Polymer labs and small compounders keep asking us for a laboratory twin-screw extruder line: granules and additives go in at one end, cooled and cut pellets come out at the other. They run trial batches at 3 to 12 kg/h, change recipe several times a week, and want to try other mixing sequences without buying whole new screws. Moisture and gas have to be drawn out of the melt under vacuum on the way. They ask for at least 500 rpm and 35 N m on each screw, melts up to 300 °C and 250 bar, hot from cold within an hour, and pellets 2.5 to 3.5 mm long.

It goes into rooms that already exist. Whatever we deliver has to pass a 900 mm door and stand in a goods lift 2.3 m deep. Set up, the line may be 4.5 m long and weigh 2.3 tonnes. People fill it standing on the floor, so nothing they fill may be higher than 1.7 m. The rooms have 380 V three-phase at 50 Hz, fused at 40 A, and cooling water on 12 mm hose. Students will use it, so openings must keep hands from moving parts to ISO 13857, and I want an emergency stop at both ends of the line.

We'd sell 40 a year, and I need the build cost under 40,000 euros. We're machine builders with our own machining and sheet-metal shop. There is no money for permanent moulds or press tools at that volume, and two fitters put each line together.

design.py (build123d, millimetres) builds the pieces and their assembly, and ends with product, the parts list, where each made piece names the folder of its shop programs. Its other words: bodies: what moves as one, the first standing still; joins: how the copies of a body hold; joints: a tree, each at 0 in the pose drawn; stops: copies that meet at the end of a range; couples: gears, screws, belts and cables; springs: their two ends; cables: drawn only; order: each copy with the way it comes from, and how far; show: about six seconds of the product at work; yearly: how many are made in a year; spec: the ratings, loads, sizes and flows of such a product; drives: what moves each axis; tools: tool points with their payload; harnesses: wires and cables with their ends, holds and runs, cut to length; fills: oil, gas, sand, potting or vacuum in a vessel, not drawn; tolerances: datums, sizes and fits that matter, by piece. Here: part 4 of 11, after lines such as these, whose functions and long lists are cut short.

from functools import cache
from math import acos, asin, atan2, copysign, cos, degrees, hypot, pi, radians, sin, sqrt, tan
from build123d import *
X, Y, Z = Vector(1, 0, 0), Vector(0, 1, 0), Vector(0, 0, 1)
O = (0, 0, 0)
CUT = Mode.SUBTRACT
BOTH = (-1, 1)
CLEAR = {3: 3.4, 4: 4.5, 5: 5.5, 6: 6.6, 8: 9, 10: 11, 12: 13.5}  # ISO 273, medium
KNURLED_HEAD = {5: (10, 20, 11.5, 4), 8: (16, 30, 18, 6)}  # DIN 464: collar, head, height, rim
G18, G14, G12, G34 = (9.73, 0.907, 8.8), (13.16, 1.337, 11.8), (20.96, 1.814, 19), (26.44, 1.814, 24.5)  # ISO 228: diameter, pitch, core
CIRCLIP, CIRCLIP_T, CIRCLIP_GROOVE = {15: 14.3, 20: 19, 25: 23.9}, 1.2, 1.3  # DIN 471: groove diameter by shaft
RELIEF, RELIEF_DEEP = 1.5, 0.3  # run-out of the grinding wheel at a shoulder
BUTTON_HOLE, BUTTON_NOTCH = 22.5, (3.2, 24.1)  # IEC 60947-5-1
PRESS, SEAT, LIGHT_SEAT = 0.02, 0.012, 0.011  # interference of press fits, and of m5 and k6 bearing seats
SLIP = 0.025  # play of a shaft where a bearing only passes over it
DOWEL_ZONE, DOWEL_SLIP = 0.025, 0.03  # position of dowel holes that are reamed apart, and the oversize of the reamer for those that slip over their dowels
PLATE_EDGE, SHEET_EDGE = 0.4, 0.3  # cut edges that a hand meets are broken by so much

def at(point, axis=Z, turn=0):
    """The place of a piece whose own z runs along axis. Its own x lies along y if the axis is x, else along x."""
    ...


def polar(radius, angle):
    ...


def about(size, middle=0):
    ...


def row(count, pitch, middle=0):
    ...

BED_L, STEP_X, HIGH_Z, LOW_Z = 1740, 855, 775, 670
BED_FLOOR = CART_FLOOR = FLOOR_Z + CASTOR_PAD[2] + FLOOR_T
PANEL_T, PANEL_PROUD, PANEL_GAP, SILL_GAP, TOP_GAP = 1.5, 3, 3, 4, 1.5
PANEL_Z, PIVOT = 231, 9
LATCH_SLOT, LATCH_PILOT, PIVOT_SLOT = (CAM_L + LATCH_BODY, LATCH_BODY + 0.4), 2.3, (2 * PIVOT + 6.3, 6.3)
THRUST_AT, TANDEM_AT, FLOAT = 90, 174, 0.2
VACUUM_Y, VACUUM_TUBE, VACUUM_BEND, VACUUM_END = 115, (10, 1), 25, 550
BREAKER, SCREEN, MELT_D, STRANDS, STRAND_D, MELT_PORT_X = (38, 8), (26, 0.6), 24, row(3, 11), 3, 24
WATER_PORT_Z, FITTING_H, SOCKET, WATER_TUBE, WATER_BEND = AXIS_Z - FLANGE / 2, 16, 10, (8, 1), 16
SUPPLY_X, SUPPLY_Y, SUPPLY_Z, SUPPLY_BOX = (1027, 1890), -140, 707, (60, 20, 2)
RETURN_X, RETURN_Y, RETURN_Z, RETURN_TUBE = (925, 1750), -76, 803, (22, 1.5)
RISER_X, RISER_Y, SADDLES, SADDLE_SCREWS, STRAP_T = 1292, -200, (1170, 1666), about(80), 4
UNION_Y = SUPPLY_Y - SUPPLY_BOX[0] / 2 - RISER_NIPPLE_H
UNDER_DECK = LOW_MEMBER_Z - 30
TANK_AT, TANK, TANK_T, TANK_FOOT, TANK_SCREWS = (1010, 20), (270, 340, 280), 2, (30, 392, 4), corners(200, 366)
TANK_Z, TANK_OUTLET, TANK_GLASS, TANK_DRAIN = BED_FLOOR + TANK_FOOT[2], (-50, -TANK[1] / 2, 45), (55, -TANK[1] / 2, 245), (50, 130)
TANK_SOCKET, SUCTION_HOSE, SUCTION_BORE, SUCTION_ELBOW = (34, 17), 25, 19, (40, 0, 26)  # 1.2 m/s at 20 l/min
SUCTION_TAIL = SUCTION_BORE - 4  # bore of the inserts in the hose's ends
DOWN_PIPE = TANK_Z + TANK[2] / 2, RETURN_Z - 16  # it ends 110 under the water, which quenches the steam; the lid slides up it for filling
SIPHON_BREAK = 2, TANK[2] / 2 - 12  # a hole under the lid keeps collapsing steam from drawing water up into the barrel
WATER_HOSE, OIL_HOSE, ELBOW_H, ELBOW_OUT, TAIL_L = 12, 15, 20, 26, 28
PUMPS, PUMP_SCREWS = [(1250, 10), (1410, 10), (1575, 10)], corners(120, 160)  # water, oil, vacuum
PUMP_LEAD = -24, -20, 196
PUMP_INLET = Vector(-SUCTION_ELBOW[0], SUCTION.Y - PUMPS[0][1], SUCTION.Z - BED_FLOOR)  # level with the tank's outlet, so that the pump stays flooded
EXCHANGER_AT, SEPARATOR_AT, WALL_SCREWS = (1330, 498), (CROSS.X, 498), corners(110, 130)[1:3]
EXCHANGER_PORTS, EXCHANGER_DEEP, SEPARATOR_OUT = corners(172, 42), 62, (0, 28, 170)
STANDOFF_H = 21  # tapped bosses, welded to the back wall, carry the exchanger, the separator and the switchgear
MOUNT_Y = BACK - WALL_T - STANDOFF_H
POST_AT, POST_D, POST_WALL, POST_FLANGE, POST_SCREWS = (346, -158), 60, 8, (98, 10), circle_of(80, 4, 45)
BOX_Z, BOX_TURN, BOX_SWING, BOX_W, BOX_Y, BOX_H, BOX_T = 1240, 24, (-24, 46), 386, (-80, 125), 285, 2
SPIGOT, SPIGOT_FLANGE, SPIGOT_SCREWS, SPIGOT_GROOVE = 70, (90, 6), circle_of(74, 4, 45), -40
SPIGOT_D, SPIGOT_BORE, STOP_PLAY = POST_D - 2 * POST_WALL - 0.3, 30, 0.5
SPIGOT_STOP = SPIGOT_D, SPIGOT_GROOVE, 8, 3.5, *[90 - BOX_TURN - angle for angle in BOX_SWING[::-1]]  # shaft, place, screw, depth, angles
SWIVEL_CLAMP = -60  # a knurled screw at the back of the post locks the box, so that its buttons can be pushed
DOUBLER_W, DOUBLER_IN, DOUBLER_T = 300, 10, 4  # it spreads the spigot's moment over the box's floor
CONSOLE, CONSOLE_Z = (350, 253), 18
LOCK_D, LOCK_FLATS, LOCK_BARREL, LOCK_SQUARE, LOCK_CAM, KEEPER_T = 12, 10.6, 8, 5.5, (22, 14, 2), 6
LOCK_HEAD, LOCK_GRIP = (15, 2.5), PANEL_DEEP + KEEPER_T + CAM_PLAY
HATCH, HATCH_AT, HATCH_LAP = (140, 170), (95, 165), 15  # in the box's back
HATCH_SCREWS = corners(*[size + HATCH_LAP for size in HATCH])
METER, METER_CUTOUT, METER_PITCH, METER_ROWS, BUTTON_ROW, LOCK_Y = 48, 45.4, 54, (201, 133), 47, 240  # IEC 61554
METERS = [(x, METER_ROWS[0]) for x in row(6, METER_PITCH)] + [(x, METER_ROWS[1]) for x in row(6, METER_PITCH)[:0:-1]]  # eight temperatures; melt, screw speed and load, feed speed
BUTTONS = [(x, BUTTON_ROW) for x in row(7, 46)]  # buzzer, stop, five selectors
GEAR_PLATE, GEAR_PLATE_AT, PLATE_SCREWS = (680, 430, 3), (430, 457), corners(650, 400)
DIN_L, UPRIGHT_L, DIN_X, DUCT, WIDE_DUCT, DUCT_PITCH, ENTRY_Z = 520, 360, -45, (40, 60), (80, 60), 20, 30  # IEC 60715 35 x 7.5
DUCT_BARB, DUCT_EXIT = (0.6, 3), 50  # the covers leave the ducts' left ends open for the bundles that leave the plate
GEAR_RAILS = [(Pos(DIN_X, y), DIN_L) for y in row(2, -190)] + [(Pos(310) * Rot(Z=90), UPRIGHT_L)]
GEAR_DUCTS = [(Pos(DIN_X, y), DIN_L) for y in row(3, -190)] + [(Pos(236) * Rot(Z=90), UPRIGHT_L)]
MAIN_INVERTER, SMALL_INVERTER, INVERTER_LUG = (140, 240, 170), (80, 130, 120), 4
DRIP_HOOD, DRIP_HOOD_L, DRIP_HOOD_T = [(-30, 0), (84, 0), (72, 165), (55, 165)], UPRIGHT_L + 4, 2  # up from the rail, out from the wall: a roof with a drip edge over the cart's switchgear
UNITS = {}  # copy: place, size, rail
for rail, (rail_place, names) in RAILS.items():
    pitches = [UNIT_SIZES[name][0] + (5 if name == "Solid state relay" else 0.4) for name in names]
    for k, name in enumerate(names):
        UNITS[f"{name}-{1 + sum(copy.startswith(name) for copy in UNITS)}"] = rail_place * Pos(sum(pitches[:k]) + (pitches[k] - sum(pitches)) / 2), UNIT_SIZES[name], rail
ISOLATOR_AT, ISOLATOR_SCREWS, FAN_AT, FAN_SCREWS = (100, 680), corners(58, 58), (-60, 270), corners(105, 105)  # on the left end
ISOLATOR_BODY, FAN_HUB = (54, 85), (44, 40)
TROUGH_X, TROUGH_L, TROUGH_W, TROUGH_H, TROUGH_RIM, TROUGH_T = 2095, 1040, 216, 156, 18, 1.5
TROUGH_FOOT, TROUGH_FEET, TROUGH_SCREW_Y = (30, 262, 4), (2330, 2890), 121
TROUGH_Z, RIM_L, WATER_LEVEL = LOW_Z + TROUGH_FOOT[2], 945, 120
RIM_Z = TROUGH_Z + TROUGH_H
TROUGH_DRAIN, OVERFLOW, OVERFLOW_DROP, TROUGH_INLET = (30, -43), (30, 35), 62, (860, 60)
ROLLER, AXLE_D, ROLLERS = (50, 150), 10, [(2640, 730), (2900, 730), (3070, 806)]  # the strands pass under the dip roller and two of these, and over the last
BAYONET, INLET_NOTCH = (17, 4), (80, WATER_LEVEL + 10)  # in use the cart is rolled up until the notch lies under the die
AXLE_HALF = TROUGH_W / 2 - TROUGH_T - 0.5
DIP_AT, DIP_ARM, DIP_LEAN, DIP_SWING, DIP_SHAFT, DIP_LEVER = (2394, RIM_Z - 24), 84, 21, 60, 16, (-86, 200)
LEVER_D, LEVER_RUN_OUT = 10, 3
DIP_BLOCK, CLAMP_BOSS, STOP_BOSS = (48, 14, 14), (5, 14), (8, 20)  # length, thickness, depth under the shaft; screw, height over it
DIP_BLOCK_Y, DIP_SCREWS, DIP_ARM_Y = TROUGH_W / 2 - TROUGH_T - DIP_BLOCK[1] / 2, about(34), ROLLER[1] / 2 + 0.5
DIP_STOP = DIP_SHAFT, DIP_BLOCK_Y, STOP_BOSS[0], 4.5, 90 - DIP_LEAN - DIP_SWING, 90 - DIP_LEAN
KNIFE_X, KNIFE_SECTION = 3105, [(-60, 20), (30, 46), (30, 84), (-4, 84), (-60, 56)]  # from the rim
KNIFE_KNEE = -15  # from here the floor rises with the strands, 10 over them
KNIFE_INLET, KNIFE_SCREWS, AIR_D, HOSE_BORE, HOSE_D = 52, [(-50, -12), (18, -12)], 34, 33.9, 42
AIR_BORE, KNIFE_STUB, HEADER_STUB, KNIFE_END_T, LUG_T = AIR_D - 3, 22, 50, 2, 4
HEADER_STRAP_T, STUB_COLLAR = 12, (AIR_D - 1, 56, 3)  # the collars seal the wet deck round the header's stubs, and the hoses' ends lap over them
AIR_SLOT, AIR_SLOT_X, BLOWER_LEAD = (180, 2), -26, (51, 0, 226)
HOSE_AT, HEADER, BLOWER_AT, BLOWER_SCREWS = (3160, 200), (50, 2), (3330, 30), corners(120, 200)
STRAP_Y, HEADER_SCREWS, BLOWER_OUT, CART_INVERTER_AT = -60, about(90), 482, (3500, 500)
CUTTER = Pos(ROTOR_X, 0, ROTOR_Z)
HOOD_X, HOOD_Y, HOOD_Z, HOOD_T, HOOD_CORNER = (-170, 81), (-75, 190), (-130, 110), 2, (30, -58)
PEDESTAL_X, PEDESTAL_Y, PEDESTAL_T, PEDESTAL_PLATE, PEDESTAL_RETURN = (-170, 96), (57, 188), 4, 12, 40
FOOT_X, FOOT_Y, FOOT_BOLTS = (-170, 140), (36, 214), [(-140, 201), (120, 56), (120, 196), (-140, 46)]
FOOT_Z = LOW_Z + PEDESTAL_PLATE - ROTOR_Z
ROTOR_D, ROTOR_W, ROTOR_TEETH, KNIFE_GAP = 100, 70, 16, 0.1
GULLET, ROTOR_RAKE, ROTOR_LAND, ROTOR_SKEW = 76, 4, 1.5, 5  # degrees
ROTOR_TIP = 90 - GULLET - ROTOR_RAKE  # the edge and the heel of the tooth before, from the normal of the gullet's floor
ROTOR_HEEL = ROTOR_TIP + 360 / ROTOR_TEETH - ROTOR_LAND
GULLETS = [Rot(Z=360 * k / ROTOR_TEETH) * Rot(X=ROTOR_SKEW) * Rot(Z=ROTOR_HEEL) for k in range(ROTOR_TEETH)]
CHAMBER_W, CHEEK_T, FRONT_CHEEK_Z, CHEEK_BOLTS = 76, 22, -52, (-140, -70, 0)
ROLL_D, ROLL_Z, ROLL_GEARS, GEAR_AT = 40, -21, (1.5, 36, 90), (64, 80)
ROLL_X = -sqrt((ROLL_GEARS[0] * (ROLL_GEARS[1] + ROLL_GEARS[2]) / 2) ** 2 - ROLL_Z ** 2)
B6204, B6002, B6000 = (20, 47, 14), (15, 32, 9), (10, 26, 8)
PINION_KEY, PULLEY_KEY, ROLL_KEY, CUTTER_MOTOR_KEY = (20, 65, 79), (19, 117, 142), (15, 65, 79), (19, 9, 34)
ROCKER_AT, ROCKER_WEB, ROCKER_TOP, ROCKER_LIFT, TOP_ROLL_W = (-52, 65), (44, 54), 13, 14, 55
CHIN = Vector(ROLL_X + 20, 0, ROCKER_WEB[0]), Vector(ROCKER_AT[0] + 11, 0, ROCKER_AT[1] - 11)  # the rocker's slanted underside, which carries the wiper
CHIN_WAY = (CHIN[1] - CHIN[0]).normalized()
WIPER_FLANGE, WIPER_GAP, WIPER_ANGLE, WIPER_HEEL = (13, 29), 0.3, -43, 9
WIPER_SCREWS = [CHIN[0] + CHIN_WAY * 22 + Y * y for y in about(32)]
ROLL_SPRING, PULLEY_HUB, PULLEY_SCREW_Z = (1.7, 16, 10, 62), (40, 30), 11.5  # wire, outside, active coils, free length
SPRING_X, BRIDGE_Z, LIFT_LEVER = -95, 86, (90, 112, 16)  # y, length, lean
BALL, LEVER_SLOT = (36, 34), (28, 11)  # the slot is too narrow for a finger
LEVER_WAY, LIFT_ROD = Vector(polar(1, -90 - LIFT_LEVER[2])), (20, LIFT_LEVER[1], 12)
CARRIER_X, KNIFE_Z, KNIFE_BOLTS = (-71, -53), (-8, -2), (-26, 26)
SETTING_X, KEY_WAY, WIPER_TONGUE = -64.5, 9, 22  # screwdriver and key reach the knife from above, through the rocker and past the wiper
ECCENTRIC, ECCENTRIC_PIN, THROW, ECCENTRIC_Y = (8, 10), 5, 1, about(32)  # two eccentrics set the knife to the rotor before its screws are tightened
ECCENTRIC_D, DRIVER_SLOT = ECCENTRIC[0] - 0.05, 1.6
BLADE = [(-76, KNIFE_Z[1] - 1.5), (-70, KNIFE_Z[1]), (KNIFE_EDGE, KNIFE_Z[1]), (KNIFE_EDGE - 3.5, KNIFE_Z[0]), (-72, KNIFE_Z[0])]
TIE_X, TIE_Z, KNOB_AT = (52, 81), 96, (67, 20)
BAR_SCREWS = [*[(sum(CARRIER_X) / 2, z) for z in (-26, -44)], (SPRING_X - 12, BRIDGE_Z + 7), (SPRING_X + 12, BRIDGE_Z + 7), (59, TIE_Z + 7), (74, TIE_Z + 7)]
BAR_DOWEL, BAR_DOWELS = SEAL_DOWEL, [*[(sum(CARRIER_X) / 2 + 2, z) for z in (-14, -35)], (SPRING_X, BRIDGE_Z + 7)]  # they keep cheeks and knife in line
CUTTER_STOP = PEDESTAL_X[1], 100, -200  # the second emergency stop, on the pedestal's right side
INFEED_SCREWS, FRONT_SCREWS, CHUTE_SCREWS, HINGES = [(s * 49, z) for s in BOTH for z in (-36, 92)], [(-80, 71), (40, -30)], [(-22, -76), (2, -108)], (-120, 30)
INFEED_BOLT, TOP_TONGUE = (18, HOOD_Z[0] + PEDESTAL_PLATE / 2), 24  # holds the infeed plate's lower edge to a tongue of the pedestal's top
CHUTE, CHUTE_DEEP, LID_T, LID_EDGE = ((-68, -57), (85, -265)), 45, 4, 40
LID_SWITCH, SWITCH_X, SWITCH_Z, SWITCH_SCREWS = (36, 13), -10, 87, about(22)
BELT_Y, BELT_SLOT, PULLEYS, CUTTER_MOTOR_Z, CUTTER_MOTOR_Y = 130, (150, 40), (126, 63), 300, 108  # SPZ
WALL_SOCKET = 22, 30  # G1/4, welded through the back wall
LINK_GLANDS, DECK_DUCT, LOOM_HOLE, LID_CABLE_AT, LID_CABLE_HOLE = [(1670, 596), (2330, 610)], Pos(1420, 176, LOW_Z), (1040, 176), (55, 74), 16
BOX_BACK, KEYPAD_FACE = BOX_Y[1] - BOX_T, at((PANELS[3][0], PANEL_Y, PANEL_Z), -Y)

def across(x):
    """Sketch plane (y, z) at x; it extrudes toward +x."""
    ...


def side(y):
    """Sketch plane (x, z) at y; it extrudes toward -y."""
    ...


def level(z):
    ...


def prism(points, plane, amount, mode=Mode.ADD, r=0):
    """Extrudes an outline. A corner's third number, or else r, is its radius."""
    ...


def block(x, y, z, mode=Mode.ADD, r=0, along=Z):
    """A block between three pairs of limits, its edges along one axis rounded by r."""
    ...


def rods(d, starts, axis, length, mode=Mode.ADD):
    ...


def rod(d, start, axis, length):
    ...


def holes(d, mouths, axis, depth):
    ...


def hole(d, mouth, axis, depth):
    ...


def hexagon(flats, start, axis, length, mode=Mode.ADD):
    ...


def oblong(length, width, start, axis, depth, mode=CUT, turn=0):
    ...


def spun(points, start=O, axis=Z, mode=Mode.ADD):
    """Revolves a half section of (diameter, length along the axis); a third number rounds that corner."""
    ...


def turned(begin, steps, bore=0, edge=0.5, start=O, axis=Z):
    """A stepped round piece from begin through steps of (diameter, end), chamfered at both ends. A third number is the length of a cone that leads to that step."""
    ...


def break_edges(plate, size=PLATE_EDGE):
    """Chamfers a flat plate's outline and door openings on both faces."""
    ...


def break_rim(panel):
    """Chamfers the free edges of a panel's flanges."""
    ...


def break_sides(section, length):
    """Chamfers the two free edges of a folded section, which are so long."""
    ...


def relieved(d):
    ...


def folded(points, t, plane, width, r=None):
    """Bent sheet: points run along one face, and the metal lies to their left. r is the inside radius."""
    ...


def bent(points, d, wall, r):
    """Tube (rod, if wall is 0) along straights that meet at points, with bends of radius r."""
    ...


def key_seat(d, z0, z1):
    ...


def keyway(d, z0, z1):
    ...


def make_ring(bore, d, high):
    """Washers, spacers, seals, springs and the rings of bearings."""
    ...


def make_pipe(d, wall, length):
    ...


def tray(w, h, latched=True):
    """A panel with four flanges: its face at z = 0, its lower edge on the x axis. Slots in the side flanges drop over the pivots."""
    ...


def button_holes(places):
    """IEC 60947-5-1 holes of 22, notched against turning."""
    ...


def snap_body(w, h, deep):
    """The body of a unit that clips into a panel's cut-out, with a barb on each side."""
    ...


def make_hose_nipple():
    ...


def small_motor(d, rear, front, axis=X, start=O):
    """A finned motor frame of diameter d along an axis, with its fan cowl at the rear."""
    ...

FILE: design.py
@cache
def make_down_pipe():
    d, wall = RETURN_TUBE
    with BuildPart() as part:
        turned(0, [(d, DOWN_PIPE[1] - DOWN_PIPE[0])], d - 2 * wall, 0)
        hole(SIPHON_BREAK[0], (0, 0, SIPHON_BREAK[1]), X, d)
    return part.part


@cache
def make_riser():
    """An angle cock with its tail pipe; z = 0 is its outlet, whose collar the union nut draws against the nipple."""
    reach = UNION_Y - 9 - RISER_Y
    with BuildPart() as part:
        turned(UNDER_DECK - SUPPLY_Z, [(16, -14), (18, 44), (24, 56)], edge=1)
        block(about(22), about(22), about(24), r=3)
        turned(0, [(10.4, reach - 2), (11.6, reach)], edge=0, axis=Y)
        hexagon(24, (0, 0, -36), Z, 12)
        hole(7, O, Y, reach)
        hole(8, (0, 0, 4), -Z, 130)
    return part.part


@cache
def make_union_nut():
    with BuildPart() as part:
        hexagon(17, O, Z, 12.5)
        hole(G14[0], O, Z, 11)
        hole(10.6, O, Z, 12.5)
    return part.part


@cache
def make_saddle(high):
    with BuildPart() as part:
        block(about(20), about(96), (0, high), r=2)
        holes(CLEAR[6], [(0, y, 0) for y in SADDLE_SCREWS], Z, high)
    return part.part


@cache
def make_tank_shell():
    length, width, high = TANK
    with BuildPart() as part:
        folded([(-width / 2, high), (-width / 2, 0), (width / 2, 0), (width / 2, high)], TANK_T, across(-length / 2), length)
        holes(G34[2], [TANK_OUTLET, TANK_GLASS], Y, TANK_T)
        hole(8, (*TANK_DRAIN, 0), Z, TANK_T)
    return part.part


def make_tank_socket():  # G3/4
    return make_ring(G34[0], *TANK_SOCKET)


@cache
def make_suction_elbow():
    out, _, high = SUCTION_ELBOW
    with BuildPart() as part:
        rod(G34[0], O, -Z, 14)
        hexagon(32, O, Z, 9)
        block(about(28), about(28), (9, high + 14), r=4, along=Y)
        rod(SUCTION_HOSE + 1, SUCTION_ELBOW, -X, out)
        hexagon(32, SUCTION_ELBOW, -X, 16)
        hole(SUCTION_BORE + 1, (0, 0, -14), Z, high + 24)
        hole(SUCTION_TAIL, SUCTION_ELBOW, -X, out)
    return part.part


@cache
def make_tank_foot():
    with BuildPart() as part:
        block(about(TANK_FOOT[0]), about(TANK_FOOT[1]), (0, TANK_FOOT[2]), r=4)
        holes(CLEAR[8], [(0, v, 0) for u, v in TANK_SCREWS[:2]], Z, TANK_FOOT[2])
    return part.part


@cache
def make_tank_end():
    half = TANK[1] / 2 - TANK_T
    with BuildPart() as part:
        prism([(-half, TANK[2]), (-half, TANK_T, TANK_T), (half, TANK_T, TANK_T), (half, TANK[2])], across(-TANK_T / 2), TANK_T)
    return part.part


@cache
def make_tank_lid():
    half = TANK[0] / 2 + 2 * TANK_T + 0.5
    with BuildPart() as part:
        folded([(half, -12), (half, TANK_T), (-half, TANK_T), (-half, -12)], TANK_T, side(TANK[1] / 2), TANK[1])
        hole(RETURN_TUBE[0] + 4, (RETURN_X[0] - 16 - TANK_AT[0], RETURN_Y - TANK_AT[1], 0), Z, TANK_T)
    return part.part


def pump_tails(d, head, deep, *_):
    """The mouths of a pump's inlet and outlet."""
    return [Vector(s * head / 4, -100 - deep / 2, max(d, head) / 2 + 10 + head / 2 + TAIL_L) for s in BOTH]


@cache
def make_pump(d, head, deep, bowl=0, hose=WATER_HOSE, flooded=False):
    """A motor of diameter d on feet, with a pump head toward the front, two hose tails on top, and a filter bowl if it has one.

    The water pump's inlet is an elbow on the front of its head, under the bypass valve.
    """
    z = max(d, head) / 2 + 10
    with BuildPart() as part:
        small_motor(d, -150, 70, -Y, (0, 0, z))
        turned(70, [(d / 2, 100), (head, 100 + deep)], edge=4, start=(0, 0, z), axis=-Y)
        block(about(140), about(184), (0, 6), r=8)
        block(about(d / 2), (-60, 50), (0, z - d / 3))
        block(about(76), about(70, PUMP_LEAD[1]), (z, PUMP_LEAD[2] - 16), r=8)
        rod(18, PUMP_LEAD, -Z, 16)
        if flooded:
            rod(34, (0, -100, PUMP_INLET.Z), -Y, -PUMP_INLET.Y - 84)
            rod(SUCTION_HOSE + 1, PUMP_INLET, X, -PUMP_INLET.X)
            hexagon(32, PUMP_INLET, X, 16)
            hole(SUCTION_TAIL, PUMP_INLET, X, -PUMP_INLET.X)
            hexagon(24, (0, -100 - deep, z + head / 4), -Y, 30)
        for mouth in pump_tails(d, head, deep)[flooded:]:
            rod(hose + 1, mouth, -Z, head / 2 + TAIL_L)
            hexagon(hose + 5, mouth, -Z, 12)
            hole(8, mouth, -Z, TAIL_L)
        if bowl:
            turned(100 + deep, [(bowl, 170 + deep)], edge=5, start=(0, 0, z), axis=-Y)
        holes(CLEAR[8], [(u, v, 0) for u, v in PUMP_SCREWS], Z, 6)
    return part.part


def wall_plate():
    block(about(134), about(154), (0, 6), r=8)
    holes(CLEAR[8], [(u, v, 0) for u, v in WALL_SCREWS], Z, 6)


@cache
def make_exchanger():
    with BuildPart() as part:
        wall_plate()
        block(about(206), about(76), (6, EXCHANGER_DEEP), r=16)
        with Locations(*[(u, v, EXCHANGER_DEEP) for u, v in EXCHANGER_PORTS]):
            add(make_hose_nipple())
    return part.part


@cache
def make_separator():
    """The vacuum pipe enters its head from above; the hose to the pump leaves toward the front."""
    axis, socket = MOUNT_Y - VACUUM_Y, VACUUM_END - SEPARATOR_AT[1]
    with BuildPart() as part:
        wall_plate()
        block(about(80), (10, 46), (6, axis + 42), r=6, along=Y)
        turned(-110, [(76, 20)], edge=8, start=(0, 0, axis), axis=Y)
        hexagon(19, (0, 46, axis), Y, socket + SOCKET - 46)
        hexagon(17, SEPARATOR_OUT, -Z, TAIL_L)
        hole(68, (0, -100, axis), Y, 110)
        hole(VACUUM_TUBE[0], (0, socket, axis), Y, SOCKET)
        hole(8, (0, socket, axis), -Y, socket)
        hole(10, (0, 0, axis + 24), Y, 34)
        hole(8, SEPARATOR_OUT, -Z, SEPARATOR_OUT[2] - axis - 24)
    return part.part


# Control box

def groove_ends(d, z, screw, first, last):
    """Where both ends of a stop groove are drilled, 0.4 wider than the screw."""
    spare = degrees(0.4 / d)
    return [(Vector(*polar(d / 2, angle), z), angle) for angle in (first + spare, last - spare)]


def stop_groove(d, z, screw, deep, *angles):
    """A groove round a shaft of diameter d, in which the tip of a screw runs between two angles."""
    ends = (_, first), (_, last) = groove_ends(d, z, screw, *angles)
    frame = Plane(at(O, Z, first))
    with BuildSketch(Plane(O, frame.x_dir, -frame.y_dir)) as sketch:
        with Locations((d / 2, z)):
            Rectangle(2 * deep, screw + 0.3)
    revolve(sketch.sketch, Axis.Z, last - first, mode=CUT)
    for mouth, angle in ends:
        spun([(0, 0), (screw + 0.4, 0), (screw + 0.4, deep), (0, deep + 0.3 * (screw + 0.4))], mouth, polar(-1, angle), CUT)


def stop_tip(d, z, screw, deep, *angles):
    """How far the screw's tip stands from the shaft's axis."""
    return d / 2 - deep + STOP_PLAY


@cache
def make_post_flange():
    with BuildPart() as part:
        turned(0, [POST_FLANGE], POST_D - 2 * POST_WALL, 1)
        holes(CLEAR[6], [(u, v, 0) for u, v in POST_SCREWS], Z, POST_FLANGE[1])
    return part.part


@cache
def make_post():
    top = BOX_Z - HIGH_Z - POST_FLANGE[1]
    with BuildPart() as part:
        turned(0, [(POST_D, top - SPIGOT_FLANGE[1])], POST_D - 2 * POST_WALL, 0)
        holes(8, [(0, 0, top + z) for z in (SPIGOT_GROOVE, SWIVEL_CLAMP)], Y, POST_D)
    return part.part


@cache
def make_box_spigot():
    with BuildPart() as part:
        turned(-SPIGOT, [(SPIGOT_D, -SPIGOT_FLANGE[1]), (SPIGOT_FLANGE[0], 0)], SPIGOT_BORE, 1)
        stop_groove(*SPIGOT_STOP)
        holes(5, [(u, v, 0) for u, v in SPIGOT_SCREWS], -Z, SPIGOT_FLANGE[1])
    return part.part


def box_outline(behind=0):
    front, back = BOX_Y
    return [(front + behind, 0), (back, 0), (back, BOX_H), (front + behind, BOX_H)]


@cache
def make_box_shell():
    with BuildPart() as part:
        folded(box_outline(BOX_T), BOX_T, across(BOX_T - BOX_W / 2), BOX_W - 2 * BOX_T)
        hole(SPIGOT_BORE, O, Z, BOX_T)
        holes(CLEAR[5], [(u, v, 0) for u, v in SPIGOT_SCREWS], Z, BOX_T)
        block(about(HATCH[0], HATCH_AT[0]), (BOX_BACK, BOX_Y[1]), about(HATCH[1], HATCH_AT[1]), CUT, r=8, along=Y)
        holes(LATCH_PILOT, [(HATCH_AT[0] + u, BOX_BACK, HATCH_AT[1] + v) for u, v in HATCH_SCREWS], Y, BOX_T)
    return part.part


@cache
def make_box_doubler():
    with BuildPart() as part:
        block(about(DOUBLER_W), (BOX_Y[0] + DOUBLER_IN, BOX_Y[1] - DOUBLER_IN), (0, DOUBLER_T), r=8)
        hole(SPIGOT_BORE + 8, O, Z, DOUBLER_T)
        holes(CLEAR[5], [(u, v, 0) for u, v in SPIGOT_SCREWS], Z, DOUBLER_T)
    return part.part


@cache
def make_hatch_cover():
    with BuildPart() as part:
        block(*[about(size + 2 * HATCH_LAP) for size in HATCH], (0, PANEL_T), r=6)
        holes(CLEAR[3], [(u, v, 0) for u, v in HATCH_SCREWS], Z, PANEL_T)
    return part.part


@cache
def make_box_side():
    with BuildPart() as part:
        prism([(*p, r) for p, r in zip(box_outline(), (0.5, 2 * BOX_T, 2 * BOX_T, 0.5))], across(-BOX_T / 2), BOX_T)
    return part.part


@cache
def make_box_front():
    with BuildPart() as part:
        block(about(BOX_W - 2 * BOX_T), (0, BOX_H), (-BOX_T, 0))
        block(about(CONSOLE[0] + 2 * PANEL_GAP), (CONSOLE_Z - SILL_GAP, CONSOLE_Z + CONSOLE[1] + TOP_GAP), (-BOX_T, 0), CUT)
        break_edges(part, SHEET_EDGE)
    return part.part


@cache
def make_pivot_lug():
    with BuildPart() as part:
        block(about(20), about(2 * (PIVOT - BOX_T)), (-12, 0))
        hole(5, O, -Z, 12)
    return part.part


def double_d(d, flats, start, length, mode=Mode.ADD):
    """A round with two flats, which runs toward -z."""
    with BuildSketch(Plane(at(start))) as sketch:
        Circle(d / 2)
        Rectangle(flats, 2 * d, mode=Mode.INTERSECT)
    extrude(sketch.sketch, length, dir=-Z, mode=mode)


@cache
def make_lock_keeper():
    with BuildPart() as part:
        block(about(30), (LOCK_Y + 10, BOX_H - BOX_T - CONSOLE_Z), (-KEEPER_T, 0))
    return part.part

@cache
def make_lock_case():
    with BuildPart() as part:
        turned(0, [LOCK_HEAD])
        double_d(LOCK_D, LOCK_FLATS, O, LOCK_GRIP - 0.1)
        hole(LOCK_BARREL + 0.1, (0, 0, LOCK_HEAD[1]), -Z, LOCK_GRIP + LOCK_HEAD[1])
        hole(LOCK_BARREL + 2.1, (0, 0, 1), Z, LOCK_HEAD[1])
    return part.part


@cache
def make_lock_barrel():
    tail = -LOCK_GRIP - LOCK_CAM[2] + 0.2
    with BuildPart() as part:
        turned(-LOCK_GRIP, [(LOCK_BARREL, 1.1), (LOCK_BARREL + 2, LOCK_HEAD[1])], edge=0)
        block(about(LOCK_SQUARE), about(LOCK_SQUARE), (tail, -LOCK_GRIP))
        hole(4, (0, 0, tail), Z, 8)
        block(about(1.4), about(6), (-10, LOCK_HEAD[1]), CUT)
    return part.part


@cache
def make_lock_cam():
    reach, width, t = LOCK_CAM
    with BuildPart() as part:
        block(about(width), (-width / 2, reach), (-t, 0), r=6)
        block(about(LOCK_SQUARE + 0.1), about(LOCK_SQUARE + 0.1), (-t, 0), CUT)
    return part.part


def folded_console():
    with BuildPart() as part:
        tray(*CONSOLE, latched=False)
        with BuildSketch():
            with Locations(*METERS):
                Rectangle(METER_CUTOUT, METER_CUTOUT)
        extrude(amount=-PANEL_T, mode=CUT)
        button_holes(BUTTONS)
        double_d(LOCK_D + 0.2, LOCK_FLATS + 0.2, (0, LOCK_Y, 0), PANEL_T, CUT)
    return part.part


@cache
def make_console():
    with BuildPart() as part:
        add(folded_console())
        break_rim(part)
    return part.part


@cache
def make_meter():
    with BuildPart() as part:
        block(about(METER), about(METER), (0, 6), r=2)
        snap_body(METER_CUTOUT - 0.4, METER_CUTOUT - 0.4, 70)
        block(about(40), (-8, 20), (5.4, 6), CUT)
        rods(6, [(x, -16, 6) for x in row(4, 10)], Z, 0.8)
    return part.part


@cache
def make_button(kind):
    with BuildPart() as part:
        turned(-42, [(20, -14), (22, 0), (29, 7)], edge=1)
        if kind == "stop":
            spun([(0, 7), (20, 7), (20, 18), (40, 20), (40, 29, 4), (0, 32)])
        elif kind == "selector":
            rod(23, O, Z, 12)
            block(about(7), (-13, 17), (12, 26), r=3)
        else:
            turned(7, [(22, 18 if kind == "dial" else 11)], edge=1)
    return part.part


# Switchgear

def inverter_screws(size):
    return [(0, v) for v in about(size[1] + 14)]


def rail_screws(place, length):
    return [place * Pos(x, 0, 1) for x in about(length - 20)]


@cache
def make_gear_plate():
    length, high, t = GEAR_PLATE
    tapped = [tuple(screw.position)[:2] for fitted in GEAR_RAILS + GEAR_DUCTS for screw in rail_screws(*fitted)]
    with BuildPart() as part:
        block(about(length), about(high), (-t, 0), r=5)
        holes(CLEAR[8], [(u, v, 0) for u, v in PLATE_SCREWS], -Z, t)
        holes(4, [(u, v, 0) for u, v in tapped], -Z, t)
    return part.part


def make_standoff():
    return make_ring(8, 20, STANDOFF_H)


def make_wall_socket():
    return make_ring(G14[0], *WALL_SOCKET)


@cache
def make_drip_hood():
    with BuildPart() as part:
        folded(DRIP_HOOD, DRIP_HOOD_T, across(-DRIP_HOOD_L / 2), DRIP_HOOD_L)
        holes(CLEAR[4], [(x, 0, 0) for x in about(UPRIGHT_L - 20)], Z, DRIP_HOOD_T)
    return part.part


@cache
def make_din_rail(length):
    with BuildPart() as part:
        folded([(-17.5, 6.5), (-13.5, 6.5), (-13.5, 0), (13.5, 0), (13.5, 6.5), (17.5, 6.5)], 1, across(-length / 2), length, 0.5)
        holes(CLEAR[4], [(x, 0, 0) for x in about(length - 20)], Z, 1)
    return part.part


@cache
def make_duct(length, size=DUCT):  # every second finger is broken out for the wires
    width, high = size
    with BuildPart() as part:
        block(about(length), about(width), (0, high))
        block(about(length), about(width - 3), (1, high), CUT)
        with Locations(*[(x, 0, 40) for x in row(length // DUCT_PITCH - 1, DUCT_PITCH)]):
            Box(DUCT_PITCH - 4, width, 56, mode=CUT)
        holes(CLEAR[4], [(x, 0, 0) for x in about(length - 20)], Z, 1)
        for s in BOTH:
            block(about(length), (s * (width / 2 - DUCT_BARB[0]), s * width / 2), (high - 2 - DUCT_BARB[1], high - 2), CUT)
    return part.part


@cache
def make_duct_cover(length, size=DUCT):
    edge, (barb, lead) = size[0] / 2, DUCT_BARB
    half = [(edge + 1, 1), (edge + 1, -2 - lead), (edge, -2 - lead), (edge - barb, -2), (edge, -2), (edge, 0)]
    with BuildPart() as part:
        prism(half + [(-y, z) for y, z in half[::-1]], across(-length / 2), length)
    return part.part


@cache
def make_rail_unit(size):
    width, high, deep = size
    with BuildPart() as part:
        block(about(width), about(high), (3.5, 0.7 * deep))
        block(about(width), about(high - 38), (0.7 * deep, deep))
        prism([(17.6, 3.5), (16.9, 6.5), (17.5, 6.5), (17.5, 7.5), (-17.5, 7.5), (-17.5, 6.5), (-16.9, 6.5), (-17.6, 3.5)], across(-width / 2), width, CUT)
        poles = row(max(1, int(width // 15)), 14)
        for s in BOTH:
            holes(6, [(x, s * (high / 2 - 10), 0.7 * deep) for x in poles], -Z, 4)
            holes(6, [(x, s * high / 2, min(ENTRY_Z, deep / 2 - 3)) for x in poles], Y * -s, 6)
    return part.part


def rail_units(name):
    return [place * make_rail_unit(size) for copy, (place, size, _) in UNITS.items() if copy.startswith(name)]


@cache
def make_inverter(size):
    width, high, deep = size
    with BuildPart() as part:
        block(about(width), about(high), (0, deep), r=5)
        block(about(30), about(high + 26), (0, INVERTER_LUG), r=4)
        with Locations(*[(x, 0, 22) for x in row(width // 12 - 1, 12)]):
            Box(7, high, 36, mode=CUT)
        block(about(56), (0, 56), (deep, deep + 5), r=3)
        holes(CLEAR[4], [(u, v, 0) for u, v in inverter_screws(size)], Z, INVERTER_LUG)
    return part.part


@cache
def make_filter_fan():
    with BuildPart() as part:
        block(about(128), about(128), (0, 6), r=6)
        turned(-45, [(114, 0)], 108, 0)
        rod(FAN_HUB[0], O, -Z, FAN_HUB[1])
        with Locations(*[(0, y, 3) for y in row(9, 9)]):
            Box(84, 5, 6, mode=CUT)
        holes(CLEAR[4], [(u, v, 0) for u, v in FAN_SCREWS], Z, 6)
    return part.part


@cache
def make_isolator():
    with BuildPart() as part:
        block(about(74), about(74), (0, 6), r=6)
        rod(ISOLATOR_BODY[0], O, -Z, ISOLATOR_BODY[1])
        hole(10.1, (0, 0, 6), -Z, 20)
        holes(CLEAR[4], [(u, v, 0) for u, v in ISOLATOR_SCREWS], Z, 6)
    return part.part


@cache
def make_isolator_handle():
    with BuildPart() as part:
        turned(-14, [(10, 6.2), (52, 14)])
        block(about(12), about(58), (14, 34), r=5)
    return part.part


# Water trough

def folded_trough():
    w, rim = TROUGH_W / 2, TROUGH_H - TROUGH_T
    with BuildPart() as part:
        folded([(-w - TROUGH_RIM, rim), (-w, rim), (-w, 0), (w, 0), (w, rim), (w + TROUGH_RIM, rim)], TROUGH_T, across(0), TROUGH_L)
        block((RIM_L, TROUGH_L), about(2 * TROUGH_W), (TROUGH_H - 4, TROUGH_H), CUT)
        hole(8, (*TROUGH_DRAIN, 0), Z, TROUGH_T)
        hole(RETURN_TUBE[0], (*OVERFLOW, 0), Z, TROUGH_T)
        hole(8, (TROUGH_INLET[0], w, TROUGH_INLET[1]), -Y, TROUGH_T)
        holes(CLEAR[5], [(KNIFE_X + x - TROUGH_X, -w, TROUGH_H + z) for x, z in KNIFE_SCREWS], Y, TROUGH_W)
        holes(CLEAR[5], [(DIP_AT[0] + x - TROUGH_X, -w, DIP_AT[1] - TROUGH_Z) for x in DIP_SCREWS], Y, TROUGH_W)
    return part.part


@cache
def make_trough():
    with BuildPart() as part:
        add(folded_trough())
        break_sides(part, RIM_L)
    return part.part


@cache
def make_trough_end(notched=False):
    w = TROUGH_W / 2 - TROUGH_T
    with BuildPart() as part:
        prism([(-w, TROUGH_H - 4), (-w, TROUGH_T, TROUGH_T), (w, TROUGH_T, TROUGH_T), (w, TROUGH_H - 4)], across(0), TROUGH_T)
        if notched:
            block((0, TROUGH_T), about(INLET_NOTCH[0]), (INLET_NOTCH[1], 2 * TROUGH_H), CUT, r=10, along=X)
    return part.part


@cache
def make_trough_foot():
    with BuildPart() as part:
        block(about(TROUGH_FOOT[0]), about(TROUGH_FOOT[1]), (0, TROUGH_FOOT[2]), r=4)
        holes(CLEAR[6], [(0, s * TROUGH_SCREW_Y, 0) for s in BOTH], Z, TROUGH_FOOT[2])
    return part.part


def make_overflow_pipe():
    return make_pipe(*RETURN_TUBE, WATER_LEVEL + OVERFLOW_DROP)


@cache
def make_axle_lug():
    """A bayonet: the axle goes down and sideways into a pocket that holds it both against its weight and against the strands' pull."""
    (aside, lift), slot = BAYONET, AXLE_D + 0.2
    with BuildPart() as part:
        block((-10, aside + 11), (-12, 2 * lift + 11), (0, LUG_T), r=2)
        oblong(2 * lift + AXLE_D, slot, (0, lift, 0), Z, LUG_T, turn=90)
        oblong(aside + slot + 0.6, slot + 0.6, (aside / 2, lift, 0), Z, LUG_T)
        block(about(slot + 0.6, aside), (lift, 30), (0, LUG_T), CUT)
    return part.part


@cache
def make_roller():
    d, length = ROLLER
    grooves = [p for z in row(9, STRANDS[1] - STRANDS[0]) for p in ((d, z - 4), (d - 8, z - 1), (d - 8, z + 1), (d, z + 4))]
    with BuildPart() as part:
        spun([(AXLE_D + 0.2, -length / 2), (d, -length / 2), *grooves, (d, length / 2), (AXLE_D + 0.2, length / 2)])
    return part.part


@cache
def make_roller_axle():
    clip = ROLLER[1] / 2 + 0.3
    with BuildPart() as part:
        turned(-AXLE_HALF, [(AXLE_D, -clip - 1.05), (8, -clip), (AXLE_D, clip), (8, clip + 1.05), (AXLE_D, AXLE_HALF)])
    return part.part


@cache
def make_e_clip():
    with BuildPart() as part:
        turned(0, [(16, 1)], 8, 0)
        block((0, 8), about(6.6), (0, 1), CUT)
    return part.part


@cache
def make_dip_shaft():
    half = DIP_BLOCK_Y + DIP_BLOCK[1] / 2 - 0.3
    with BuildPart() as part:
        turned(-half, [(DIP_SHAFT - 0.06, half)])
        stop_groove(*DIP_STOP)
        hole(LEVER_D, (0, DIP_SHAFT / 2, -DIP_LEVER[0]), -Y, DIP_SHAFT)
    return part.part


@cache
def make_dip_arm():
    with BuildPart() as part:
        oblong(DIP_ARM + 26, 26, (0, -DIP_ARM / 2, 0), Z, LUG_T, Mode.ADD, 90)
        hole(DIP_SHAFT, O, Z, LUG_T)
        hole(CLEAR[5], (0, -DIP_ARM, 0), Z, LUG_T)
    return part.part


@cache
def make_dip_axle():
    with BuildPart() as part:
        turned(-DIP_ARM_Y, [(AXLE_D, DIP_ARM_Y)])
        for s in BOTH:
            hole(5, (0, 0, s * DIP_ARM_Y), Z * -s, 12)
    return part.part


@cache
def make_lever_rod(foot, length, knob=0):
    """A rod that is threaded at its full diameter, without a neck, for a shaft of diameter foot; its top may be threaded M8 for a knob."""
    with BuildPart() as part:
        turned(2 - foot / 2, [(LEVER_D, length - knob), *([(6.2, length - knob + 2), (8, length)] if knob else [])], edge=0.8)
    return part.part


@cache
def make_dip_block(screw, high):
    length, t, deep = DIP_BLOCK
    with BuildPart() as part:
        block(about(length), about(t), (-deep, high), r=2, along=Y)
        hole(DIP_SHAFT, (0, -t / 2, 0), Y, t)
        hole(screw, O, Z, high)
        holes(5, [(x, -t / 2, 0) for x in DIP_SCREWS], Y, t)
    return part.part


@cache
def make_thumb_screw(d, length):
    collar, head, high, rim = KNURLED_HEAD[d]
    with BuildPart() as part:
        turned(-length, [(d, 0), (collar, high - rim), (head, high)])
    return part.part


# Air knife

@cache
def make_air_knife():
    with BuildPart() as part:
        folded([*KNIFE_SECTION[1:], KNIFE_SECTION[0]], TROUGH_T, side(TROUGH_W / 2), TROUGH_W)
    return part.part


@cache
def make_air_knife_floor():
    """Its slot blows down on the strands."""
    (left, foot), (right, heel) = KNIFE_SECTION[:2]
    with BuildPart() as part:
        folded([(left + TROUGH_T, foot), (KNIFE_KNEE, foot), (right - TROUGH_T, heel - 3), (right - TROUGH_T, heel + 10)], TROUGH_T, side(TROUGH_W / 2), TROUGH_W)
        oblong(*AIR_SLOT, (AIR_SLOT_X, 0, foot), Z, TROUGH_T, turn=90)
    return part.part


@cache
def make_air_knife_end():
    with BuildPart() as part:
        prism([(KNIFE_SECTION[0][0], -22), (0, -45), (KNIFE_SECTION[1][0], -45), *KNIFE_SECTION[2:]], side(1), KNIFE_END_T, r=2 * TROUGH_T)
        hole(AIR_BORE, (0, -1, KNIFE_INLET), Y, 2)
        holes(CLEAR[5], [(x, -1, z) for x, z in KNIFE_SCREWS], Y, 2)
    return part.part


def make_air_stub(length):
    return make_ring(AIR_BORE, AIR_D, length)


@cache
def make_air_hose(hand):
    x, y = HOSE_AT[0] - KNIFE_X, hand * HOSE_AT[1]
    drop = LOW_Z + STUB_COLLAR[2] - RIM_Z - KNIFE_INLET
    with BuildPart() as part:
        bent([(0, hand * (TROUGH_W / 2 + 4), 0), (0, y + hand * 6, 0), (x, y, drop + 70), (x, y, drop)], HOSE_D, (HOSE_D - HOSE_BORE) / 2, 68)
    return part.part


@cache
def make_hose_clip():
    with BuildPart() as part:
        turned(0, [(HOSE_D + 1.6, 10)], HOSE_D, 0)
        rod(8, (HOSE_D / 2 + 4.4, -10, 5), Y, 20)
    return part.part


@cache
def make_air_header():
    size, wall = HEADER
    with BuildPart() as part:
        block(about(size), about(2 * HOSE_AT[1] + 44), (-size, 0), r=4, along=Y)
        block(about(size - 2 * wall), about(2 * HOSE_AT[1] + 44), (wall - size, -wall), CUT, r=2, along=Y)
        holes(AIR_BORE, [(0, s * HOSE_AT[1], 0) for s in BOTH], -Z, wall)
        hole(AIR_BORE, (0, BLOWER_AT[1], -size), Z, wall)
    return part.part


@cache
def make_header_cap():
    with BuildPart() as part:
        block(about(HEADER[0]), about(HEADER[0]), (0, HEADER[1]), r=4)
    return part.part


@cache
def make_header_strap():
    with BuildPart() as part:
        block(about(114), about(40), (-HEADER_STRAP_T, 0), r=4)
        holes(CLEAR[8], [(x, 0, 0) for x in HEADER_SCREWS], -Z, HEADER_STRAP_T)
    return part.part


@cache
def make_blower():
    z, out = 140, HOSE_AT[0] - BLOWER_AT[0]
    with BuildPart() as part:
        small_motor(140, -110, 130, -X, (0, 0, z))
        spun([(0, 130), (250, 130, 30), (250, 210, 30), (140, 210), (120, 196), (0, 196)], (0, 0, z), -X)
        block(about(150), about(230), (0, 6), r=8)
        block(about(90), about(70), (0, z - 50))
        block(about(70), about(70), (z, BLOWER_LEAD[2] + 14), r=8)
        rod(18, BLOWER_LEAD, -X, 16)
        for s in BOTH:
            rod(64, (-140, s * 54, 40), X, 190)
        hole(40, (50, -54, 40), -X, 60)
        rod(AIR_D, (out, 0, z), Z, BLOWER_OUT - CART_FLOOR - z)
        hole(AIR_D - 4, (out, 0, BLOWER_OUT - CART_FLOOR), -Z, 70)
        holes(CLEAR[8], [(u, v, 0) for u, v in BLOWER_SCREWS], Z, 6)
    return part.part


# Pelletizer

def on_cutter(x, z, y=0, turn=0):
    """A place on a shaft that runs across the pelletizer toward the rear."""
    return CUTTER * at((x, y, z), Y, turn)


def belt_slot(z, t):
    block(about(BELT_SLOT[0]), about(BELT_SLOT[1], BELT_Y), (z, z + t), CUT, r=12)
    hole(LID_CABLE_HOLE, (*LID_CABLE_AT, z), Z, t)


@cache
def make_pedestal_foot():
    with BuildPart() as part:
        block(FOOT_X, FOOT_Y, (0, PEDESTAL_PLATE), r=4)
        belt_slot(0, PEDESTAL_PLATE)
        holes(CLEAR[8], [(x, y, 0) for x, y in FOOT_BOLTS], Z, PEDESTAL_PLATE)
        break_edges(part)
    return part.part


@cache
def make_pedestal():
    (left, right), (front, back) = PEDESTAL_X, PEDESTAL_Y
    with BuildPart() as part:
        folded([(left, front), (right, front), (right, back), (right - PEDESTAL_RETURN, back)], PEDESTAL_T, level(0), HOOD_Z[0] - FOOT_Z, 6)
        hole(BUTTON_HOLE, Vector(CUTTER_STOP) - Z * FOOT_Z, -X, PEDESTAL_T)
    return part.part


@cache
def make_pedestal_back():
    (left, right), back = PEDESTAL_X, PEDESTAL_Y[1]
    with BuildPart() as part:
        block((left, right - PEDESTAL_RETURN), (back - PEDESTAL_T, back), (0, HOOD_Z[0] - FOOT_Z))
    return part.part


@cache
def make_pedestal_top():
    with BuildPart() as part:
        tongue_x, tongue_y = PEDESTAL_X[0] + TOP_TONGUE, INFEED_BOLT[0] - TOP_TONGUE / 2
        prism([(PEDESTAL_X[0], tongue_y), (tongue_x, tongue_y, 5), (tongue_x, CHAMBER_W / 2), (HOOD_CORNER[0] - 4, CHAMBER_W / 2), (HOOD_CORNER[0] - 4, PEDESTAL_Y[0]), (PEDESTAL_X[1], PEDESTAL_Y[0], 10),
               (PEDESTAL_X[1], PEDESTAL_Y[1], 10), (PEDESTAL_X[0], PEDESTAL_Y[1])], level(0), PEDESTAL_PLATE)
        belt_slot(0, PEDESTAL_PLATE)
        holes(CLEAR[8], [(x, (CHAMBER_W + CHEEK_T) / 2, 0) for x in CHEEK_BOLTS], Z, PEDESTAL_PLATE)
        holes(5, [(x, PEDESTAL_Y[1], PEDESTAL_PLATE / 2) for x in HINGES], -Y, 14)
        hole(6, (PEDESTAL_X[0], INFEED_BOLT[0], PEDESTAL_PLATE / 2), X, TOP_TONGUE)
    return part.part


@cache
def make_cheek(hand):
    """A bearing wall of the cutting chamber; the rear one (hand = 1) stands on the pedestal, and the front one leaves the bearings end float."""
    inner, outer, out = hand * CHAMBER_W / 2, hand * (CHAMBER_W / 2 + CHEEK_T), Y * hand
    foot = HOOD_Z[0] + PEDESTAL_PLATE if hand > 0 else FRONT_CHEEK_Z
    with BuildPart() as part:
        block(HOOD_X, (inner, outer), (foot, HOOD_Z[1]))
        for (bore, d, width), x, z in ((B6204, 0, 0), (B6002, ROLL_X, ROLL_Z)):
            hole(d, (x, inner, z), out, width + FLOAT * (hand < 0))
            hole(d - 8, (x, inner, z), out, CHEEK_T)
        hole(12, (ROCKER_AT[0], inner, ROCKER_AT[1]), out, CHEEK_T)
        holes(CLEAR[6], [(x, inner, z) for x, z in BAR_SCREWS], out, CHEEK_T)
        holes(11, [(x, outer, z) for x, z in BAR_SCREWS], -out, 7)
        holes(BAR_DOWEL[0] + DOWEL_SLIP, [(x, inner, z) for x, z in BAR_DOWELS], out, BAR_DOWEL[1] / 2 + 2)
        holes(5, [(HOOD_X[0], y, z) for y, z in INFEED_SCREWS if y * hand > 0], X, 14)
        if hand > 0:
            holes(8, [(x, (inner + outer) / 2, foot) for x in CHEEK_BOLTS], Z, 18)
            holes(5, [(x, inner, z) for x, z in CHUTE_SCREWS], out, 10)
            holes(4, [(SWITCH_X + x, inner, SWITCH_Z) for x in SWITCH_SCREWS], out, 10)
            hole(CLEAR[6], (SWITCH_X, inner, SWITCH_Z), out, CHEEK_T)
            holes(4, [(x + u, LID_EDGE + 13, HOOD_Z[1]) for x in HINGES for u in about(24)], -Z, 12)
        else:
            holes(5, [(x, outer, z) for x, z in FRONT_SCREWS], -out, 14)
    return part.part


def cheek_bar(x, z, screws, dowels=()):
    block(x, about(CHAMBER_W), z)
    for s in BOTH:
        holes(6, [(u, s * CHAMBER_W / 2, v) for u, v in screws], Y * -s, 14)
        for u, v in dowels:
            hole(BAR_DOWEL[0], (u, s * CHAMBER_W / 2, v), Y * -s, BAR_DOWEL[1] / 2 + 1.5)


@cache
def make_knife_carrier():
    with BuildPart() as part:
        cheek_bar(CARRIER_X, (FRONT_CHEEK_Z + 2, KNIFE_Z[0]), BAR_SCREWS[:2], BAR_DOWELS[:2])
        holes(5, [(SETTING_X, y, KNIFE_Z[0]) for y in KNIFE_BOLTS], -Z, 13)
        holes(ECCENTRIC[0], [(SETTING_X, y, KNIFE_Z[0]) for y in ECCENTRIC_Y], -Z, ECCENTRIC[1])
    return part.part


@cache
def make_spring_bridge():
    with BuildPart() as part:
        cheek_bar(about(40, SPRING_X), (BRIDGE_Z, BRIDGE_Z + 14), BAR_SCREWS[2:4], BAR_DOWELS[2:])
        hole(17, (SPRING_X, 0, BRIDGE_Z), Z, 3)
        hole(6, (SPRING_X, 20, BRIDGE_Z), Z, 14)
    return part.part


@cache
def make_tie_bar():
    with BuildPart() as part:
        cheek_bar(TIE_X, (TIE_Z, HOOD_Z[1]), BAR_SCREWS[4:])
        oblong(30, 7, (KNOB_AT[0], KNOB_AT[1] - 8, HOOD_Z[1]), -Z, HOOD_Z[1] - TIE_Z, turn=90)
    return part.part


@cache
def make_bed_knife():
    with BuildPart() as part:
        prism(BLADE, side(ROTOR_W / 2), ROTOR_W)
        for y in KNIFE_BOLTS:
            oblong(CLEAR[5] + 2 * THROW, CLEAR[5], (SETTING_X, y, KNIFE_Z[1]), -Z, KNIFE_Z[1] - KNIFE_Z[0])
        for y in ECCENTRIC_Y:
            oblong(ECCENTRIC_PIN + 2 * THROW, ECCENTRIC_PIN, (SETTING_X, y, KNIFE_Z[1]), -Z, KNIFE_Z[1] - KNIFE_Z[0], turn=90)
    return part.part


@cache
def make_knife_eccentric():
    (d, length), top = ECCENTRIC, KNIFE_Z[1] - KNIFE_Z[0] - 0.5
    with BuildPart() as part:
        rod(ECCENTRIC_D, (0, 0, -length), Z, length - 0.1)
        rod(ECCENTRIC_PIN - 0.1, (0, THROW, top), -Z, top + 0.1)
        block(about(DRIVER_SLOT), about(d), (top - DRIVER_SLOT, top), CUT)
    return part.part


def journals(bearing, d, end, *beyond):
    """A roll of diameter d between two bearings. Its rear journal carries a gear and that gear's circlip, and runs on thinner to end, so that both slip over it."""
    bore, _, seat = bearing
    turned(-CHAMBER_W / 2 - seat, [(bore + LIGHT_SEAT, -CHAMBER_W / 2 - RELIEF), (relieved(bore), -CHAMBER_W / 2), (bore + 5, -ROTOR_W / 2), (d, ROTOR_W / 2), (bore + 5, CHAMBER_W / 2),
                                   (relieved(bore), CHAMBER_W / 2 + RELIEF), (bore + LIGHT_SEAT, GEAR_AT[1]), (CIRCLIP[bore], GEAR_AT[1] + CIRCLIP_GROOVE), (bore - SLIP, end), *beyond])


def gullet_root():
    """Where the rake face meets the floor of a gullet that looks along x."""
    (x, y), floor = polar(ROTOR_D / 2, -ROTOR_TIP), polar(ROTOR_D / 2, ROTOR_HEEL)[0]
    return floor, y + (x - floor) / tan(radians(GULLET))


@cache
def make_rotor():
    x, y = gullet_root()
    with BuildPart() as gullet:
        prism([(x, y), (x + 12, y - 12 / tan(radians(GULLET))), (x + 12, y - 26), (x, y - 26)], level(-ROTOR_W), 2 * ROTOR_W)
    with BuildPart() as part:
        journals(B6204, ROTOR_D, BELT_Y - PULLEY_HUB[1] / 2, (PULLEY_KEY[0], BELT_Y + PULLEY_HUB[1] / 2))
        with Locations(*GULLETS):
            add(gullet.part, mode=CUT)
        key_seat(*PINION_KEY)
        key_seat(*PULLEY_KEY)
    return part.part


@cache
def make_lower_roll():  # knurled
    with BuildPart() as part:
        journals(B6002, ROLL_D, GEAR_AT[1] + 4)
        key_seat(*ROLL_KEY)
    return part.part


@cache
def make_roll_core():
    with BuildPart() as part:
        turned(-TOP_ROLL_W / 2, [(ROLL_D - 8, TOP_ROLL_W / 2)], 20)
        for s in BOTH:
            hole(B6000[1] - SEAT, (0, 0, s * TOP_ROLL_W / 2), Z * -s, B6000[2])
    return part.part


def make_gear_spacer(bearing):
    return make_ring(bearing[0] + 0.2, bearing[0] + 5, GEAR_AT[0] - CHAMBER_W / 2 - bearing[2])


def make_roll_spacer():
    return make_ring(B6000[0] + 0.2, 14, TOP_ROLL_W - 2 * B6000[2])


def make_roll_tyre():
    return make_ring(ROLL_D - 7.9, ROLL_D, TOP_ROLL_W)


def make_roll_spring():
    wire, outside, _, _ = ROLL_SPRING
    return make_ring(outside - 2 * wire, outside, BRIDGE_Z + 5 - ROCKER_WEB[1])


@cache
def make_rocker():
    (x, z), roll = ROCKER_AT, ROLL_Z + ROLL_D
    half = CHAMBER_W / 2 - 0.2
    with BuildPart() as part:
        prism([(ROLL_X - 15, roll - 11, 8), (ROLL_X + 11, roll - 11, 8), (CHIN[0].X, CHIN[0].Z, 9), (CHIN[1].X, CHIN[1].Z, 5), (x + 11, z + ROCKER_TOP, 9), (x - 11, z + ROCKER_TOP, 9),
               (x - 18, ROCKER_WEB[1], 9), (ROLL_X - 15, ROCKER_WEB[1])], side(half), 2 * half)
        block((ROLL_X - 20, x), about(TOP_ROLL_W + 2), (0, ROCKER_WEB[0]), CUT)
        hole(B6000[0], (ROLL_X, -half, roll), Y, 2 * half)
        hole(12, (x, -half, z), Y, 2 * half)
        hole(6, (x, 0, z), Z, ROCKER_TOP)
        hole(17, (SPRING_X, 0, ROCKER_WEB[1]), -Z, 2)
        holes(4, WIPER_SCREWS, CHIN_WAY.cross(Y), 14)
        for screw, eccentric in zip(KNIFE_BOLTS, ECCENTRIC_Y):
            oblong(abs(screw - eccentric) + KEY_WAY, KEY_WAY, (SETTING_X, (screw + eccentric) / 2, ROCKER_WEB[0] - 2), Z, z, turn=90)
    return part.part


@cache
def make_roll_wiper():
    """Peels the strands off the top roll, holds them down on the bed knife, and keeps pellets from the nip."""
    heel, toe = (CHIN[0] + CHIN_WAY * along for along in WIPER_FLANGE)
    x, z = polar(ROLL_D / 2 + WIPER_GAP, WIPER_ANGLE)
    with BuildPart() as part:
        folded([(toe.X, toe.Z), (heel.X, heel.Z), (heel.X, WIPER_HEEL), (ROLL_X + x, ROLL_Z + ROLL_D + z)], TROUGH_T, side(TOP_ROLL_W / 2), TOP_ROLL_W)
        holes(CLEAR[4], WIPER_SCREWS, Y.cross(CHIN_WAY), TROUGH_T)
        for s in BOTH:
            block((ROLL_X, 0), (s * WIPER_TONGUE / 2, s * TOP_ROLL_W), (0, WIPER_HEEL + 3), CUT)
    return part.part


@cache
def make_rocker_shaft():
    wall = CHAMBER_W / 2 + CHEEK_T
    with BuildPart() as part:
        turned(-wall, [(11.95, wall + 0.5), (20, LIFT_LEVER[0] + 10)])
        hole(LEVER_D, LEVER_WAY * 10 + Z * LIFT_LEVER[0], -LEVER_WAY, 20)
        block(about(12), (-9, -5), about(10), CUT)
    return part.part


@cache
def make_ball_knob():
    with BuildPart() as part:
        with Locations((0, 0, BALL[1] - BALL[0] / 2)):
            Sphere(BALL[0] / 2)
        split(bisect_by=Plane.XY)
        hole(8, O, Z, 14)
    return part.part


@cache
def make_pulley(d):  # one SPZ groove
    bore, (hub, length) = PULLEY_KEY[0], PULLEY_HUB
    half = [(bore, length / 2), (hub, length / 2), (hub, 8), (d + 4, 8), (d + 4, 4.85), (d - 18, 1.5)]
    with BuildPart() as part:
        spun(half + [(size, -z) for size, z in half[::-1]])
        keyway(bore, *about(length))
        hole(4, (0, 0, PULLEY_SCREW_Z), Y, hub / 2)
    return part.part
